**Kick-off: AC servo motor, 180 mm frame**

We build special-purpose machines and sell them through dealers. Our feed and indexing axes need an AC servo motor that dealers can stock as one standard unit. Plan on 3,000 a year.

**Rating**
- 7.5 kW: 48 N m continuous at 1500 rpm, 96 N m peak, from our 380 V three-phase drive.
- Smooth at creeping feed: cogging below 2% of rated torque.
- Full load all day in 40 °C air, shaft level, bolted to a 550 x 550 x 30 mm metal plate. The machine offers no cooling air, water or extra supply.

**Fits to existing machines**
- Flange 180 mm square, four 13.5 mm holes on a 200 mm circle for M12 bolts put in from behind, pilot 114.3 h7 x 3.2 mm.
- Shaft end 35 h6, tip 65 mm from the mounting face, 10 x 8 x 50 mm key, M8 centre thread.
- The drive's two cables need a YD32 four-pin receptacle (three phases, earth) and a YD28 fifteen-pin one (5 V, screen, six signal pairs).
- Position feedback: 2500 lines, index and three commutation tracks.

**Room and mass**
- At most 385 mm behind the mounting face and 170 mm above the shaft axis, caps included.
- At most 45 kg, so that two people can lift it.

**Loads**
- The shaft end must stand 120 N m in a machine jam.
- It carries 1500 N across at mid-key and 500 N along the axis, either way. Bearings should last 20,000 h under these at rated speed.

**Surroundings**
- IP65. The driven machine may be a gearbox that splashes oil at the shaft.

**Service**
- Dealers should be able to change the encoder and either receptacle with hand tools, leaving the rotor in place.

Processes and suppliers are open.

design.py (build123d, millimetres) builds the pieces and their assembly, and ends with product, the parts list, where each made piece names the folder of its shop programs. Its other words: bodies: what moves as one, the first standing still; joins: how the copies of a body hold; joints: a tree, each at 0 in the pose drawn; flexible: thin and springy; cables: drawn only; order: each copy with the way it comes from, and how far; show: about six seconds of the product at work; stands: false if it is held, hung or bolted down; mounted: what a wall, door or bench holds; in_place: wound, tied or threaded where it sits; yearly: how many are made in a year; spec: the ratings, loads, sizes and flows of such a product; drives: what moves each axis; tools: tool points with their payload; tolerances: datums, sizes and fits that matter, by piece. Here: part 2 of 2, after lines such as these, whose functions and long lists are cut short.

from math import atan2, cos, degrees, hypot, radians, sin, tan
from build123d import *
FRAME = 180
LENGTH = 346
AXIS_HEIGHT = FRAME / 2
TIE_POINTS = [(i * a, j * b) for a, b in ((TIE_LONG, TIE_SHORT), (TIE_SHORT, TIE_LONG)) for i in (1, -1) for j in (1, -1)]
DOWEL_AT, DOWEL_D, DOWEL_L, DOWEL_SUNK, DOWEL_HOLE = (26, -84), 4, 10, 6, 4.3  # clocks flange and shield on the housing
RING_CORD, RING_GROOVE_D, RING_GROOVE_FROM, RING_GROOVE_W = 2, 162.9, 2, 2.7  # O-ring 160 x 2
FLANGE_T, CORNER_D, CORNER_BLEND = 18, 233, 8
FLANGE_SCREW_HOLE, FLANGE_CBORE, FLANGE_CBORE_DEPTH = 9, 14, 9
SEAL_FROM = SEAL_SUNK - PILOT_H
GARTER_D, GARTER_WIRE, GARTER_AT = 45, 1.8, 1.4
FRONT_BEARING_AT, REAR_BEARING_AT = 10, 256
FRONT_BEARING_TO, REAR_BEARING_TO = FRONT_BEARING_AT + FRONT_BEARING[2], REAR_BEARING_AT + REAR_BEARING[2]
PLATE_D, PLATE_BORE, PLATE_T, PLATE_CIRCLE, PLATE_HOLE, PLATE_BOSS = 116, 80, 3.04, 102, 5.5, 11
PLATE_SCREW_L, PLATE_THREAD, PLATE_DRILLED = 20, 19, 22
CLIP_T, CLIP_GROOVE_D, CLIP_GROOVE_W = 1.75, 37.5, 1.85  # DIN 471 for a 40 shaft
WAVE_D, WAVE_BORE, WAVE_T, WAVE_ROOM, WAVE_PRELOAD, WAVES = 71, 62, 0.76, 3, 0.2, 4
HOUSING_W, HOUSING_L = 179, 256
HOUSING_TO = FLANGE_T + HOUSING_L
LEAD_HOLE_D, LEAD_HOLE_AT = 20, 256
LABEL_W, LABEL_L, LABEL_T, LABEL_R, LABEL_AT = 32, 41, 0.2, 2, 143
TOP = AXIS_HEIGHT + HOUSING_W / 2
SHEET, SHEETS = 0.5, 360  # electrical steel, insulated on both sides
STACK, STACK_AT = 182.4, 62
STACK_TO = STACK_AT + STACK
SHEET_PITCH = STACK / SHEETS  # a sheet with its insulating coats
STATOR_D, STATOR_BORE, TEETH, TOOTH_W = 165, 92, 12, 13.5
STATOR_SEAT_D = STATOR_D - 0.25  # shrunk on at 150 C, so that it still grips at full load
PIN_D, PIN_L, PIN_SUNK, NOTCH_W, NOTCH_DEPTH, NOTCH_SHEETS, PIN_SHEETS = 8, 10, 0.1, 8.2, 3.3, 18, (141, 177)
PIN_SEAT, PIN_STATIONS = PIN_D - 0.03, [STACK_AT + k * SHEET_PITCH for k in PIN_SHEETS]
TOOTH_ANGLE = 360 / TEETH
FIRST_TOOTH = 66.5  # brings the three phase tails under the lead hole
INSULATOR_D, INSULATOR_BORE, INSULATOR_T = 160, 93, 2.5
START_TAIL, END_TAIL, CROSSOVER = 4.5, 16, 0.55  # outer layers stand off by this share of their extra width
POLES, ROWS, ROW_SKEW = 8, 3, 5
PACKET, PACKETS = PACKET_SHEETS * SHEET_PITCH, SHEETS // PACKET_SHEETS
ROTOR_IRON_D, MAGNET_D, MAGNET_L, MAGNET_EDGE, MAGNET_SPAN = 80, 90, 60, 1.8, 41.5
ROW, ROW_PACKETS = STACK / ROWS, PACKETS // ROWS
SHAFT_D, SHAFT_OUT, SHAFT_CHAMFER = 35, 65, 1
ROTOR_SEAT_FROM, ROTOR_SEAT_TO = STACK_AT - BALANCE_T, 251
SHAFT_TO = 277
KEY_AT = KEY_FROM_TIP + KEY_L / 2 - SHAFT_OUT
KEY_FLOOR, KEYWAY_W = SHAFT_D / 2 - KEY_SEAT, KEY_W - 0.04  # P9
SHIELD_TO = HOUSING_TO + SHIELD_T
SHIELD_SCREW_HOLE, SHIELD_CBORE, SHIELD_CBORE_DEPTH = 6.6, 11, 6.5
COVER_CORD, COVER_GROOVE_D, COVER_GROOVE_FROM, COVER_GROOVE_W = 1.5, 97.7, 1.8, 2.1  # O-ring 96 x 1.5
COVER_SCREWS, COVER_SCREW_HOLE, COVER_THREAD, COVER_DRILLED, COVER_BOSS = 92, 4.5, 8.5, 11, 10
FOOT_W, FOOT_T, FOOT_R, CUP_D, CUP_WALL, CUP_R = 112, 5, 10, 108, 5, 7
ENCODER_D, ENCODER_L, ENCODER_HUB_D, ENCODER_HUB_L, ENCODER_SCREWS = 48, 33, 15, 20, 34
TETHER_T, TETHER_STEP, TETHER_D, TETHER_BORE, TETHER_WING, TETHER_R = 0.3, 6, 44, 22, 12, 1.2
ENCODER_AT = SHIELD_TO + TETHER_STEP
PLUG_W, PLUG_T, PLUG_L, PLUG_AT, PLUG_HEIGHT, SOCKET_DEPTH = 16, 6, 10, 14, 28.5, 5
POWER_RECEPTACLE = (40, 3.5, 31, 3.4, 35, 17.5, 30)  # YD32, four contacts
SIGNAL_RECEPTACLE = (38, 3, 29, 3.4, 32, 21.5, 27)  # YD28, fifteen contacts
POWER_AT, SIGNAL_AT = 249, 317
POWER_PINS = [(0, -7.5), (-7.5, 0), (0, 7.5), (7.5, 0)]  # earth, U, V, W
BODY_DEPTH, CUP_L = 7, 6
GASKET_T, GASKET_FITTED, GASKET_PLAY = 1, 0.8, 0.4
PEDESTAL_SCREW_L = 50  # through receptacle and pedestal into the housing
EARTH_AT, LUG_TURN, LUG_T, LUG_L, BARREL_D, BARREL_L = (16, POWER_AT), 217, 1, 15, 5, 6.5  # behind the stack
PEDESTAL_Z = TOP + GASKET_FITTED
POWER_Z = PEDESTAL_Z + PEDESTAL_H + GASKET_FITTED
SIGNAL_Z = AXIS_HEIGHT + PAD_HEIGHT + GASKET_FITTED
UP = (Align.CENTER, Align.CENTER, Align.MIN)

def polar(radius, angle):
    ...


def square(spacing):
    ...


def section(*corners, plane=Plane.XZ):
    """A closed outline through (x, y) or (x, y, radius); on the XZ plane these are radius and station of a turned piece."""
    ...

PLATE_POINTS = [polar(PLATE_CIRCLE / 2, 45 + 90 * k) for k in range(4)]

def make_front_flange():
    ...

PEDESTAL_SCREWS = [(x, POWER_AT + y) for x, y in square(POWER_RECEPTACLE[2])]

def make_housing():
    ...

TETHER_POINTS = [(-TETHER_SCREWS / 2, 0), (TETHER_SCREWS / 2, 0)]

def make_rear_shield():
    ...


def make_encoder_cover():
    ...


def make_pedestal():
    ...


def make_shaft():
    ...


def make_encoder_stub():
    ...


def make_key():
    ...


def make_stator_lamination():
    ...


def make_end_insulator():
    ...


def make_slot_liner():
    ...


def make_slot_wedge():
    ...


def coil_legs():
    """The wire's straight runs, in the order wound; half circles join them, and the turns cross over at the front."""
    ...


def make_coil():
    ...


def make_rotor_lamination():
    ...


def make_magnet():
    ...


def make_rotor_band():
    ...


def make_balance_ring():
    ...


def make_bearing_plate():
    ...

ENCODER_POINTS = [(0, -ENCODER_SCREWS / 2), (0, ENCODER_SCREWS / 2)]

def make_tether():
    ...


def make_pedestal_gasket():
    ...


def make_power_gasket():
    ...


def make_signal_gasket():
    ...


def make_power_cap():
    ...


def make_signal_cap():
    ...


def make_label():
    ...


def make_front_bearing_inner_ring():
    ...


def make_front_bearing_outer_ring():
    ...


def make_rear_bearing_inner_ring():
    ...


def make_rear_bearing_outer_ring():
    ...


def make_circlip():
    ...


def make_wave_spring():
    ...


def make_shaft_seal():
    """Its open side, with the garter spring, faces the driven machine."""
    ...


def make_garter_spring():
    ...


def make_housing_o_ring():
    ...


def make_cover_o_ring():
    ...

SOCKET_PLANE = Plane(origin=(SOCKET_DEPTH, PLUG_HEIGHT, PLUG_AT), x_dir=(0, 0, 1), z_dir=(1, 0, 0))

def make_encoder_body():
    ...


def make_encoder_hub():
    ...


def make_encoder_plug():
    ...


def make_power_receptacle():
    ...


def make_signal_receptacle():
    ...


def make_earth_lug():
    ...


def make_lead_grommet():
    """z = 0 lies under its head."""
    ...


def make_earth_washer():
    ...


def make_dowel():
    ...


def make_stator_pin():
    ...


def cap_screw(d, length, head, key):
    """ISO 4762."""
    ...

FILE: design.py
def pan_screw(d, length, head, high):
    """ISO 7045, with a cross recess."""
    with BuildPart() as screw:
        revolve(section((0, -length), (d / 2 - d / 10, -length), (d / 2, d / 10 - length), (d / 2, 0), (head / 2, 0), (head / 2, high, 0.55 * high), (0, high)), Axis.Z)
        for plane in (Plane.XZ, Plane.YZ):
            extrude(section((-d / 2, high), (-d / 6, high / 3), (d / 6, high / 3), (d / 2, high), plane=plane), amount=d / 9, both=True, mode=Mode.SUBTRACT)
    return screw.part


def make_flange_screw():
    return cap_screw(8, 30, 13, 6)


def make_shield_screw():
    return cap_screw(6, 20, 10, 5)


def make_plate_screw():
    """ISO 7380: its low head keeps clear of the end turns."""
    with BuildPart() as screw:
        revolve(section((0, -PLATE_SCREW_L), (2, -PLATE_SCREW_L), (2.5, 0.5 - PLATE_SCREW_L), (2.5, 0), (4.75, 0), (4.75, 0.4), (3.6, 2.1, 4), (1.9, 2.75), (0, 2.75)), Axis.Z)
        with BuildSketch(Plane.XY.offset(2.75)):
            RegularPolygon(1.5, 6, major_radius=False)
        extrude(amount=-1.9, mode=Mode.SUBTRACT)
    return screw.part


def make_cover_screw():
    return cap_screw(4, 12, 7, 3)


def make_encoder_screw():
    return cap_screw(4, 16, 7, 3)


def make_pedestal_screw():
    with BuildPart() as screw:
        Cylinder(3.1, 0.8, align=UP)  # captive bonded sealing washer
        with Locations((0, 0, 0.8)):
            add(pan_screw(3, PEDESTAL_SCREW_L, 6, 2.4))
    return screw.part


def make_earth_screw():
    return pan_screw(4, 8, 8, 3.1)


def make_receptacle_screw():
    return pan_screw(3, 10, 5.6, 2.4)


def make_tether_screw():
    return pan_screw(3, 5, 5.6, 2.4)


# Places

MOTOR = Plane(origin=(0, 0, AXIS_HEIGHT), x_dir=(-1, 0, 0), z_dir=(0, 1, 0))
FLIP = Rot(180, 0, 0)


def at(station, point=(0, 0), turn=0):
    return MOTOR.location * Pos(*point, station) * Rot(0, 0, turn)


def tooth(k):
    return FIRST_TOOTH + k * TOOTH_ANGLE


def sheet_turn(k):
    return FIRST_TOOTH + (0 if any(abs(k + 0.5 - middle) < NOTCH_SHEETS / 2 for middle in PIN_SHEETS) else 180)


def skew(row):
    return (row - (ROWS - 1) / 2) * ROW_SKEW


# Wiring

JUMPER_D, LEAD_D, SIGNAL_D, BEND = 2.6, 3.2, 5, 11
JUMPER_STATION, LEAD_STATION = STACK_TO + END_TAIL + 9, STACK_TO + START_TAIL + BEND
LEAD_RADIUS, SIGNAL_LOOP, EARTH_LOOP_AT = 76, 35, 251
EARTH_LOOP = [(180, 14, 4, 0), (90, 12, 4.5, 0.05), (-25, 11, 9, 0.6)]  # angle, radius, height, climb
REARWARD, FORWARD, UPWARD = [0, 1, 0], [0, -1, 0], [0, 0, 1]


def spot(radius, angle, station):
    return list(MOTOR.from_local_coords((*polar(radius, angle), station)))


def around(angle, way=1, outward=0):
    """The direction of a wire that runs round the axis."""
    x, y = polar(way, angle + 90 - way * outward)
    return [-x, 0, y]


def tail(k, end):
    """Radius, angle and station of the tip of a coil's start (0) or end (-1)."""
    tip = coil_legs()[end][end]
    return hypot(tip.X, tip.Y), tooth(k) + degrees(atan2(tip.Y, tip.X)), STACK_AT + tip.Z


def wire(d, finish, *points):
    return {"d": d, "finish": finish, "through": [["frame", point, way] for point, way in points]}


def jumper(k):
    """From the end of a coil to the start of the next one of its phase."""
    (r0, a0, z0), (r1, a1, z1) = tail(k, -1), tail(k + 3, 0)
    return wire(JUMPER_D, "white rubber", (spot(r0, a0, z0), REARWARD), (spot(r0 + 1.5, a0 + 9, JUMPER_STATION), around(a0 + 9, 1, 11)),
                (spot((r0 + r1) / 2, (a0 + a1) / 2, JUMPER_STATION), around((a0 + a1) / 2, 1, 11)), (spot(r1 - 0.7, a1 - 7.5, JUMPER_STATION), around(a1 - 7.5, 1, 11)),
                (spot(r1 + 0.6, a1, z0), FORWARD), (spot(r1, a1, z1), FORWARD))


def star_link(k):
    """From the end of one phase to the end of the next."""
    (r, a0, z), (r, a1, z) = tail(k, -1), tail(k + 1, -1)
    return wire(JUMPER_D, "white rubber", (spot(r, a0, z), REARWARD), (spot(r, a0 + 9, JUMPER_STATION), around(a0 + 9)),
                (spot(r, a1 - 9, JUMPER_STATION), around(a1 - 9)), (spot(r, a1, z), FORWARD))


def cup(pin):
    return [POWER_PINS[pin][0], POWER_AT + POWER_PINS[pin][1], POWER_Z - BODY_DEPTH - CUP_L]


def phase_lead(k, finish):
    """From a phase's start, behind the end turns and up through the lead hole to its solder cup."""
    (r, a, z), way = tail(k, 0), 1 - k
    run = [(spot(LEAD_RADIUS - 1, a + 8.5 * way, LEAD_STATION), around(a + 8.5 * way, way, 10)),
           (spot(LEAD_RADIUS - 0.5, a + 18 * way, LEAD_STATION), around(a + 18 * way, way, 3))] if way else []
    hole = [-4 * way, LEAD_STATION - 2.5 * abs(way), AXIS_HEIGHT + LEAD_RADIUS + (10 if way else 7.5)]
    return wire(LEAD_D, finish, (spot(r, a, z), REARWARD), *run, (hole, [0, -0.2 * abs(way), 1]), (cup(k + 1), UPWARD))


def earth_lead():
    """One turn round the phase leads, so the lug can be screwed down while the pedestal lies beside it."""
    x, y = polar(LUG_L, LUG_TURN)
    start = ([EARTH_AT[0] + x, EARTH_AT[1] + y, TOP + BARREL_D / 2 + 0.2], [*polar(1, LUG_TURN), 0])
    turn = [([polar(radius, angle)[0], EARTH_LOOP_AT + polar(radius, angle)[1], TOP + height], [*polar(1, angle - 90), climb])
            for angle, radius, height, climb in EARTH_LOOP]
    return wire(LEAD_D, "#7fb023 rubber", start, *turn, (cup(0), UPWARD))


def encoder_lead():
    """Most of a turn round the encoder, so the cover and the receptacle come off with the lead still on."""
    plug = (list(MOTOR.from_local_coords((PLUG_L, PLUG_HEIGHT, ENCODER_AT + PLUG_AT))), around(90, -1))
    turn = [(spot(SIGNAL_LOOP, 30 - 52 * k, ENCODER_AT + PLUG_AT + 2 * k + 1), around(30 - 52 * k, -1)) for k in range(5)]
    rise = (spot(SIGNAL_LOOP, 126, SIGNAL_AT), around(126, -1, 12))
    return wire(SIGNAL_D, "black rubber", plug, *turn, rise, ([0, SIGNAL_AT, SIGNAL_Z - BODY_DEPTH - CUP_L], UPWARD))


if __name__ == "__main__":
    stator_lamination, rotor_lamination, magnet, coil = make_stator_lamination(), make_rotor_lamination(), make_magnet(), make_coil()
    end_insulator, slot_liner, slot_wedge, balance_ring = make_end_insulator(), make_slot_liner(), make_slot_wedge(), make_balance_ring()
    housing_o_ring, dowel, flange_screw, shield_screw, plate_screw = make_housing_o_ring(), make_dowel(), make_flange_screw(), make_shield_screw(), make_plate_screw()
    cover_screw, pedestal_screw, receptacle_screw, tether_screw = make_cover_screw(), make_pedestal_screw(), make_receptacle_screw(), make_tether_screw()
    stator_pin = make_stator_pin()
    ring_middle, squeeze = RING_GROOVE_FROM + RING_GROOVE_W / 2, (GASKET_T + GASKET_FITTED) / 2
    assembly = Compound(children=[
        at(FLANGE_T) * make_housing(),  # Housing-1
        at(0) * make_front_flange(),  # Front flange-1
        at(HOUSING_TO) * make_rear_shield(),  # Rear shield-1
        at(SHIELD_TO) * make_encoder_cover(),  # Encoder cover-1
        *[at(FLANGE_CBORE_DEPTH, point) * FLIP * flange_screw for point in TIE_POINTS],  # Flange screw
        *[at(SHIELD_TO - SHIELD_CBORE_DEPTH, point) * shield_screw for point in TIE_POINTS],  # Shield screw
        *[at(SHIELD_TO + FOOT_T, point) * cover_screw for point in square(COVER_SCREWS)],  # Cover screw
        *[at(station, DOWEL_AT) * dowel for station in (FLANGE_T + DOWEL_SUNK - DOWEL_L, HOUSING_TO - DOWEL_SUNK)],  # Dowel
        *[at(station) * housing_o_ring for station in (FLANGE_T + ring_middle, HOUSING_TO - ring_middle)],  # Housing O-ring
        at(SHIELD_TO + COVER_GROOVE_FROM + COVER_GROOVE_W / 2) * make_cover_o_ring(),  # Cover O-ring-1
        Pos(0, LABEL_AT, TOP) * make_label(),  # Label-1
        *[at(STACK_AT + k * SHEET_PITCH, turn=sheet_turn(k)) * stator_lamination for k in range(SHEETS)],  # Stator lamination
        *[Pos(0, station, TOP - PIN_SUNK - PIN_L) * stator_pin for station in PIN_STATIONS],  # Stator pin
        at(STACK_AT, turn=FIRST_TOOTH) * FLIP * end_insulator,  # End insulator-1
        at(STACK_TO, turn=FIRST_TOOTH) * end_insulator,  # End insulator-2
        *[at(STACK_AT - INSULATOR_T, turn=tooth(k + 0.5)) * slot_liner for k in range(TEETH)],  # Slot liner
        *[at(STACK_AT - INSULATOR_T, turn=tooth(k + 0.5)) * slot_wedge for k in range(TEETH)],  # Slot wedge
        *[at(STACK_AT, turn=tooth(k)) * coil for k in range(TEETH)],  # Coil
        at(0) * make_shaft(),  # Shaft-1
        Plane(origin=(0, KEY_AT, AXIS_HEIGHT + KEY_FLOOR), x_dir=(0, 1, 0), z_dir=(0, 0, 1)).location * make_key(),  # Key-1
        at(SHAFT_TO) * make_encoder_stub(),  # Encoder stub-1
        *[at(station) * balance_ring for station in (ROTOR_SEAT_FROM, STACK_TO)],  # Balance ring
        *[at(STACK_AT + k * PACKET, turn=skew(k // ROW_PACKETS)) * rotor_lamination for k in range(PACKETS)],  # Rotor lamination
        *[at(STACK_AT + row * ROW + (ROW - MAGNET_L) / 2, turn=skew(row) + pole * 360 / POLES) * magnet for row in range(ROWS) for pole in range(POLES)],  # Magnet
        at(STACK_AT) * make_rotor_band(),  # Rotor band-1
        at(FRONT_BEARING_AT) * make_front_bearing_inner_ring(),  # Front bearing inner ring-1
        at(FRONT_BEARING_AT) * make_front_bearing_outer_ring(),  # Front bearing outer ring-1
        at(FRONT_BEARING_AT - CLIP_T) * make_circlip(),  # Circlip-1
        at(FRONT_BEARING_TO) * make_bearing_plate(),  # Bearing plate-1
        *[at(FRONT_BEARING_TO + PLATE_T, point) * plate_screw for point in PLATE_POINTS],  # Plate screw
        at(SEAL_FROM) * make_shaft_seal(),  # Shaft seal-1
        at(SEAL_FROM + GARTER_AT) * make_garter_spring(),  # Garter spring-1
        at(REAR_BEARING_AT) * make_rear_bearing_inner_ring(),  # Rear bearing inner ring-1
        at(REAR_BEARING_AT) * make_rear_bearing_outer_ring(),  # Rear bearing outer ring-1
        at(REAR_BEARING_TO - WAVE_PRELOAD) * make_wave_spring(),  # Wave spring-1
        at(ENCODER_AT) * make_encoder_body(),  # Encoder body-1
        at(ENCODER_AT) * make_encoder_hub(),  # Encoder hub-1
        at(ENCODER_AT + ENCODER_HUB_L) * make_encoder_screw(),  # Encoder screw-1
        at(ENCODER_AT) * SOCKET_PLANE.offset(-SOCKET_DEPTH).location * make_encoder_plug(),  # Encoder plug-1
        at(SHIELD_TO) * make_tether(),  # Tether-1
        *[at(ENCODER_AT - TETHER_T, point) * FLIP * tether_screw for point in ENCODER_POINTS],  # Tether screw
        *[at(SHIELD_TO + TETHER_T, point) * tether_screw for point in TETHER_POINTS],  # Tether screw
        Pos(0, POWER_AT, PEDESTAL_Z - squeeze) * make_pedestal_gasket(),  # Pedestal gasket-1
        Pos(0, POWER_AT, PEDESTAL_Z) * make_pedestal(),  # Pedestal-1
        Pos(0, POWER_AT, POWER_Z - squeeze) * make_power_gasket(),  # Power gasket-1
        Pos(0, POWER_AT, POWER_Z) * make_power_receptacle(),  # Power receptacle-1
        *[Pos(x, y, POWER_Z + POWER_RECEPTACLE[1]) * pedestal_screw for x, y in PEDESTAL_SCREWS],  # Pedestal screw
        Pos(0, POWER_AT, POWER_Z + POWER_RECEPTACLE[1] + POWER_RECEPTACLE[5]) * make_power_cap(),  # Power cap-1
        Pos(0, LEAD_HOLE_AT, TOP) * make_lead_grommet(),  # Lead grommet-1
        Pos(*EARTH_AT, TOP) * Rot(0, 0, LUG_TURN) * make_earth_lug(),  # Earth lug-1
        Pos(*EARTH_AT, TOP + LUG_T) * make_earth_washer(),  # Earth washer-1
        Pos(*EARTH_AT, TOP + LUG_T + 0.6) * make_earth_screw(),  # Earth screw-1
        Pos(0, SIGNAL_AT, SIGNAL_Z - squeeze) * make_signal_gasket(),  # Signal gasket-1
        Pos(0, SIGNAL_AT, SIGNAL_Z) * make_signal_receptacle(),  # Signal receptacle-1
        *[Pos(x, SIGNAL_AT + y, SIGNAL_Z + SIGNAL_RECEPTACLE[1]) * receptacle_screw for x, y in square(SIGNAL_RECEPTACLE[2])],  # Receptacle screw
        Pos(0, SIGNAL_AT, SIGNAL_Z + SIGNAL_RECEPTACLE[1] + SIGNAL_RECEPTACLE[5]) * make_signal_cap(),  # Signal cap-1
    ])


def copies(name, count, first=1):
    return [f"{name}-{k}" for k in range(first, first + count)]


def made(folder, material, finish, **more):
    return {"folder": folder, "material": material, "finish": finish, **more}


def put(names, way, travel):
    return {"put": [names] if isinstance(names, str) else names, "from": way, "travel": travel}


STATOR_SHEETS, ROTOR_SHEETS = copies("Stator lamination", SHEETS), copies("Rotor lamination", PACKETS)
COILS, LINERS, WEDGES, MAGNETS = copies("Coil", TEETH), copies("Slot liner", TEETH), copies("Slot wedge", TEETH), copies("Magnet", ROWS * POLES)
FRONT_RINGS, REAR_RINGS = ["Front bearing inner ring-1", "Front bearing outer ring-1"], ["Rear bearing inner ring-1", "Rear bearing outer ring-1"]
BLACK, STEEL = "#17181b paint", "steel"
# The body runs hot at full load, so the seals are FKM. The bearings lie inside the sealed body, and their C3 clearance takes up the tight, warm inner rings.
BEARING_6308 = "ball bearing 6308-2Z/C3, 40 x 90 x 23, with high-temperature polyurea grease"
BEARING_6306 = "ball bearing 6306-2Z/C3, 30 x 72 x 19, with high-temperature polyurea grease"
ENCODER = "incremental encoder 48 mm, 2500 lines with UVW tracks, 5 V 0.2 A, hollow taper hub 9 mm 1:10, rated to 120 C"
SEAL = "radial shaft lip seal 38 x 58 x 7 FKM with garter spring"

product = {
    "name": "AC servo motor 180ST-M48015, 7.5 kW, 48 N m",
    "yearly": 3000,
    "pieces": {
        "Housing": made("housing", "aluminium 6063-T6", BLACK),
        "Front flange": made("front_flange", "aluminium A356", "aluminium", inside=BLACK),  # painted black all over before its face is turned bright
        "Rear shield": made("rear_shield", "aluminium A356", BLACK),
        "Encoder cover": made("encoder_cover", "aluminium A356", BLACK),
        "Pedestal": made("pedestal", "aluminium A380", BLACK),
        "Shaft": made("shaft", "alloy steel 42CrMo4", STEEL),
        "Encoder stub": made("encoder_stub", "steel C45", STEEL),
        "Key": made("key", "steel C45", STEEL),
        "Stator lamination": made("stator_lamination", "electrical steel M400-50A", STEEL),
        "Rotor lamination": made("rotor_lamination", "electrical steel M400-50A", STEEL),
        # The insulation is class F throughout, with the wire's enamel and the impregnating varnish.
        "End insulator": made("end_insulator", "PPS-GF40", "#e4dcc0 plastic"),
        "Slot liner": made("slot_liner", "PET", "white plastic"),  # class F polyester laminate (DMD)
        "Slot wedge": made("slot_wedge", "PPS-GF40", "#d9c58a plastic"),
        "Coil": made("coil", "copper", "copper", flexible=True),  # enamelled wire, laid round its tooth by hand through the slot mouths
        "Balance ring": made("balance_ring", "aluminium 6061-T6", "aluminium"),
        "Bearing plate": made("bearing_plate", "mild steel S235", "zinc steel"),
        "Tether": made("tether", "stainless spring steel 301", "stainless steel", flexible=True),
        "Pedestal gasket": made("pedestal_gasket", "rubber FKM", "black rubber"),
        "Power gasket": made("power_gasket", "rubber FKM", "black rubber"),
        "Signal gasket": made("signal_gasket", "rubber FKM", "black rubber"),
        "Power cap": made("power_cap", "TPE", "#1d1e24 plastic"),
        "Signal cap": made("signal_cap", "TPE", "#1d1e24 plastic"),
        "Label": made("label", "PET", "white plastic"),
        "Magnet": {"bought": "NdFeB arc magnet N38SH, 30 x 5 x 60, nickel plated", "material": "neodymium", "finish": "nickel", "grams": 54},
        "Rotor band": {"bought": "resin-impregnated glass banding tape, 0.3 thick", "material": "glass fibre", "finish": "#c9b06a plastic", "grams": 28},
        "Front bearing inner ring": {"bought": BEARING_6308, "finish": STEEL, "grams": 200},
        "Front bearing outer ring": {"bought": BEARING_6308, "finish": STEEL, "grams": 430},
        "Rear bearing inner ring": {"bought": BEARING_6306, "finish": STEEL, "grams": 110},
        "Rear bearing outer ring": {"bought": BEARING_6306, "finish": STEEL, "grams": 240},
        "Circlip": {"bought": "circlip DIN 471 40 x 1.75", "material": "spring steel", "finish": "blackened steel", "flexible": True, "grams": 6},
        "Wave spring": {"bought": "wave spring washer 71 x 62 x 0.76, free height 4.5, 250 N", "material": "spring steel", "finish": "blackened steel", "flexible": True, "grams": 6},
        "Shaft seal": {"bought": SEAL, "material": "rubber FKM", "finish": "black rubber", "grams": 18},
        "Garter spring": {"bought": SEAL, "material": "stainless steel 304", "finish": "stainless steel", "grams": 1},
        "Housing O-ring": {"bought": "ORING 160x2", "material": "rubber FKM", "finish": "black rubber"},
        "Cover O-ring": {"bought": "ORING 96x1.5", "material": "rubber FKM", "finish": "black rubber"},
        "Encoder body": {"bought": ENCODER, "finish": "black plastic", "grams": 110,
                         "threads": [{"male": False, "d": 3, "pitch": 0.5, "from": [x, y, 0], "to": [x, y, 5.5]} for x, y in ENCODER_POINTS]},
        "Encoder hub": {"bought": ENCODER, "finish": "brass", "grams": 25},
        "Encoder plug": {"bought": "keyed 15-way plug, 2 mm pitch", "material": "PA6-GF30", "finish": "white plastic", "grams": 2},
        "Power receptacle": {"bought": "flange receptacle YD32, 4 pins, 500 V 50 A", "finish": "#202126 paint", "grams": 75},
        "Signal receptacle": {"bought": "flange receptacle YD28, 15 pins, 5 A", "finish": "#202126 paint", "grams": 50},
        "Earth lug": {"bought": "ring terminal M4, 4 mm2", "material": "copper", "finish": "tin", "grams": 2},
        "Earth washer": {"bought": "DIN137 M4"},
        "Earth screw": {"bought": "ISO7045 M4x8"},
        "Lead grommet": {"bought": "grommet for a 20 hole in an 8 wall, bore 16", "material": "silicone", "finish": "black rubber", "grams": 2},
        "Stator pin": {"bought": "ISO2338 8x10"},
        "Dowel": {"bought": "ISO2338 4x10"},
        "Flange screw": {"bought": "ISO4762 M8x30", "finish": "blackened steel"},
        "Shield screw": {"bought": "ISO4762 M6x20", "finish": "blackened steel"},
        "Plate screw": {"bought": f"ISO7380 M5x{PLATE_SCREW_L}", "finish": "blackened steel"},
        "Cover screw": {"bought": "ISO4762 M4x12", "finish": "blackened steel"},
        "Encoder screw": {"bought": "ISO4762 M4x16", "finish": "blackened steel"},
        "Pedestal screw": {"bought": "pan head screw DIN 7985 M3 x 50 with captive bonded sealing washer", "material": "steel", "finish": "zinc steel", "grams": 3,
                           "threads": [{"male": True, "d": 3, "pitch": 0.5, "from": [0, 0, -20], "to": [0, 0, 0.8 - PEDESTAL_SCREW_L]}]},
        "Receptacle screw": {"bought": "ISO7045 M3x10", "finish": "zinc steel"},
        "Tether screw": {"bought": "ISO7045 M3x5", "finish": "zinc steel"},
    },
    "bodies": {
        "frame": ["Housing-1"],
        "rotor": ["Shaft-1", "Key-1", "Encoder stub-1", *copies("Balance ring", 2), *ROTOR_SHEETS, *MAGNETS, "Rotor band-1", FRONT_RINGS[0], REAR_RINGS[0],
                  "Circlip-1", "Encoder hub-1", "Encoder screw-1"],
    },
    # Every screw is set with medium threadlocker.
    "joins": [
        *[[name, "Housing-1", "press"] for name in STATOR_SHEETS + copies("Stator pin", 2) + copies("Dowel", 2)],
        *[[name, "Shaft-1", "press"] for name in ROTOR_SHEETS + copies("Balance ring", 2)],
        # each magnet is bonded to all twenty laminations of its row, and the band is wound round all magnets
        *[[magnet, ROTOR_SHEETS[k // POLES * ROW_PACKETS + ROW_PACKETS // 2], "glue"] for k, magnet in enumerate(MAGNETS)],
        ["Rotor band-1", MAGNETS[0], "tie"],
        *[[sheet, following, "glue"] for sheet, following in zip(STATOR_SHEETS, STATOR_SHEETS[1:])],
        ["End insulator-1", STATOR_SHEETS[0], "glue"], ["End insulator-2", STATOR_SHEETS[-1], "glue"],
        *[[name, "End insulator-1", "glue"] for name in LINERS + WEDGES],
        *[[coil, liner, "glue"] for coil, liner in zip(COILS, LINERS)],
        ["Key-1", "Shaft-1", "press"], ["Encoder stub-1", "Shaft-1", "press"],
        [FRONT_RINGS[0], "Shaft-1", "press"], [REAR_RINGS[0], "Shaft-1", "press"], ["Circlip-1", "Shaft-1", "snap"],
        ["Shaft seal-1", "Front flange-1", "press"], ["Lead grommet-1", "Housing-1", "snap"],
        ["Encoder plug-1", "Encoder body-1", "press"],  # it holds by its contacts and a friction lock
        ["Power cap-1", "Power receptacle-1", "press"], ["Signal cap-1", "Signal receptacle-1", "press"],
        ["Label-1", "Housing-1", "glue"],
    ],
    "joints": [{"name": "shaft", "type": "hinge", "on": "frame", "moves": "rotor", "at": [0, 0, AXIS_HEIGHT], "axis": [0, 1, 0]}],
    # 88 turns a phase on 3.9 mWb a pole, warm: 146 V per 1000 rpm and 2.4 N m per ampere
    "drives": [{"joint": "shaft", "by": ["Coil-1", "Magnet-1"], "rated": 48, "peak": 96, "speed": 9000, "brake": False}],
    "tools": [{"on": "Shaft-1", "at": [0, KEY_AT, AXIS_HEIGHT], "payload_kg": 150}],
    # Rails, both from the separate drive, which also has the fuses, the overload trip, the stop input and the contactor:
    #   380 V three-phase, 20 A steady and 40 A peak: power receptacle pins 2, 3, 4, ETFE leads U, V, W of 4 mm2, four coils in series a phase, star point; pin 1 earths the housing
    #   5 V, 0.2 A: signal receptacle pins 2, 3, 15-core lead, encoder; pins 4 to 15 return A, B, Z, U, V, W as pairs, pin 1 is the screen
    # The jumpers and star links are sleeved winding wire.
    "cables": [
        *[phase_lead(k, finish) for k, finish in enumerate(("red rubber", "yellow rubber", "blue rubber"))],
        *[jumper(k) for k in range(TEETH - 3)],
        *[star_link(k) for k in (TEETH - 3, TEETH - 2)],
        earth_lead(), encoder_lead(),
    ],

    "order": [
        {"group": "rotor", "steps": [
            {"put": ["Shaft-1"]}, put("Balance ring-1", REARWARD, 230),
            # each packet is pressed home over the knurl; the ram takes it by its ribs and is indexed by the skew from row to row
            *[put(sheet, REARWARD, round(SHAFT_TO - STACK_AT - k * PACKET) + 5) for k, sheet in enumerate(ROTOR_SHEETS)],
            put("Balance ring-2", REARWARD, 45),
            *[put(magnet, [-polar(1, skew(k // POLES) + k * 360 / POLES)[0], 0, polar(1, skew(k // POLES) + k * 360 / POLES)[1]], 15) for k, magnet in enumerate(MAGNETS)],
            {"put": ["Rotor band-1"], "in_place": "wound"},
            put("Encoder stub-1", REARWARD, 25), put(REAR_RINGS, REARWARD, 55),
            put("Bearing plate-1", FORWARD, 110), put(FRONT_RINGS, FORWARD, 105), put("Circlip-1", FORWARD, 80),
            put("Front flange-1", FORWARD, 105), put(copies("Plate screw", 4), REARWARD, 25), put("Housing O-ring-1", REARWARD, 15)]},
        {"group": "encoder", "steps": [{"put": ["Encoder body-1", "Encoder hub-1"]}, put("Tether-1", FORWARD, 10), put(copies("Tether screw", 2), FORWARD, 15)]},
        {"group": "shield", "steps": [{"put": ["Rear shield-1"]}, put("Wave spring-1", FORWARD, 30), put("Housing O-ring-2", FORWARD, 20), put("Cover O-ring-1", REARWARD, 10)]},
        *[put(sheet, REARWARD, 5) for sheet in STATOR_SHEETS],
        put("End insulator-1", FORWARD, 20), put("End insulator-2", REARWARD, 20), put(LINERS, REARWARD, 200),
        {"put": COILS, "in_place": "wound"}, put(WEDGES, REARWARD, 210),
        put("Housing-1", FORWARD, 245), put(copies("Stator pin", 2), UPWARD, 15), put("Dowel-1", FORWARD, 15), put("Dowel-2", REARWARD, 15),
        # the receptacle comes with its leads on; the phases are joined to the coils' tails through the open rear end
        put("Lead grommet-1", UPWARD, 15), put("Earth lug-1", UPWARD, 15), put("Earth washer-1", UPWARD, 15), put("Earth screw-1", UPWARD, 20),
        put("Pedestal gasket-1", UPWARD, 15), put("Pedestal-1", UPWARD, 20), put("Power gasket-1", UPWARD, 10), put("Power receptacle-1", UPWARD, 25),
        put(copies("Pedestal screw", 4), UPWARD, 60),
        put("@rotor", FORWARD, 295), put(copies("Flange screw", 8), FORWARD, 45),
        put("@shield", REARWARD, 55), put(copies("Shield screw", 8), REARWARD, 30),
        put("@encoder", REARWARD, 25), put("Encoder screw-1", REARWARD, 35), put(copies("Tether screw", 2, 3), REARWARD, 45), put("Encoder plug-1", around(90, -1), 25),
        put("Encoder cover-1", REARWARD, 50), put(copies("Cover screw", 4), REARWARD, 70),
        put("Signal gasket-1", UPWARD, 10), put("Signal receptacle-1", UPWARD, 25), put(copies("Receptacle screw", 4), UPWARD, 35),
        put(["Shaft seal-1", "Garter spring-1"], FORWARD, 75), put("Key-1", UPWARD, 15),
        put("Label-1", UPWARD, 10), put(["Power cap-1", "Signal cap-1"], UPWARD, 20),
    ],
    "show": [{"move": {"shaft": 90}, "seconds": 0.8}, {"move": {"shaft": 180}, "seconds": 0.8}, {"move": {"shaft": -90}, "seconds": 1.4},
             {"move": {"shaft": 1080}, "seconds": 3, "steady": True}],
    # the two sizes of the shrink fit
    "tolerances": {
        "Housing": {"features": [{"at": [0, -STATOR_SEAT_D / 2, HOUSING_L / 2], "size": "JS7"}]},
        "Stator lamination": {"features": [{"at": [STATOR_D / 2, 0, SHEET / 2], "size": [-0.06, 0.06]}]},
    },
    "stands": False,
    "mounted": ["Front flange-1"],
    "spec": {
        "grams": 40000, "size": [FRAME, LENGTH + SHAFT_OUT, None], "volts": 380, "watts": 7500, "ip": 65,
        "mates": [["Front flange-1", "PCD 200"], ["Shaft-1", "M8"]],
        "loads": [{"joint": "shaft", "newton_metres": 120}, {"on": "Shaft-1", "newtons": 1500, "way": [0, 0, -1], "at": [0, KEY_AT, AXIS_HEIGHT]},
                  {"on": "Shaft-1", "newtons": 500, "way": [0, 1, 0], "at": [0, -SHAFT_OUT, AXIS_HEIGHT]}],
    },
}
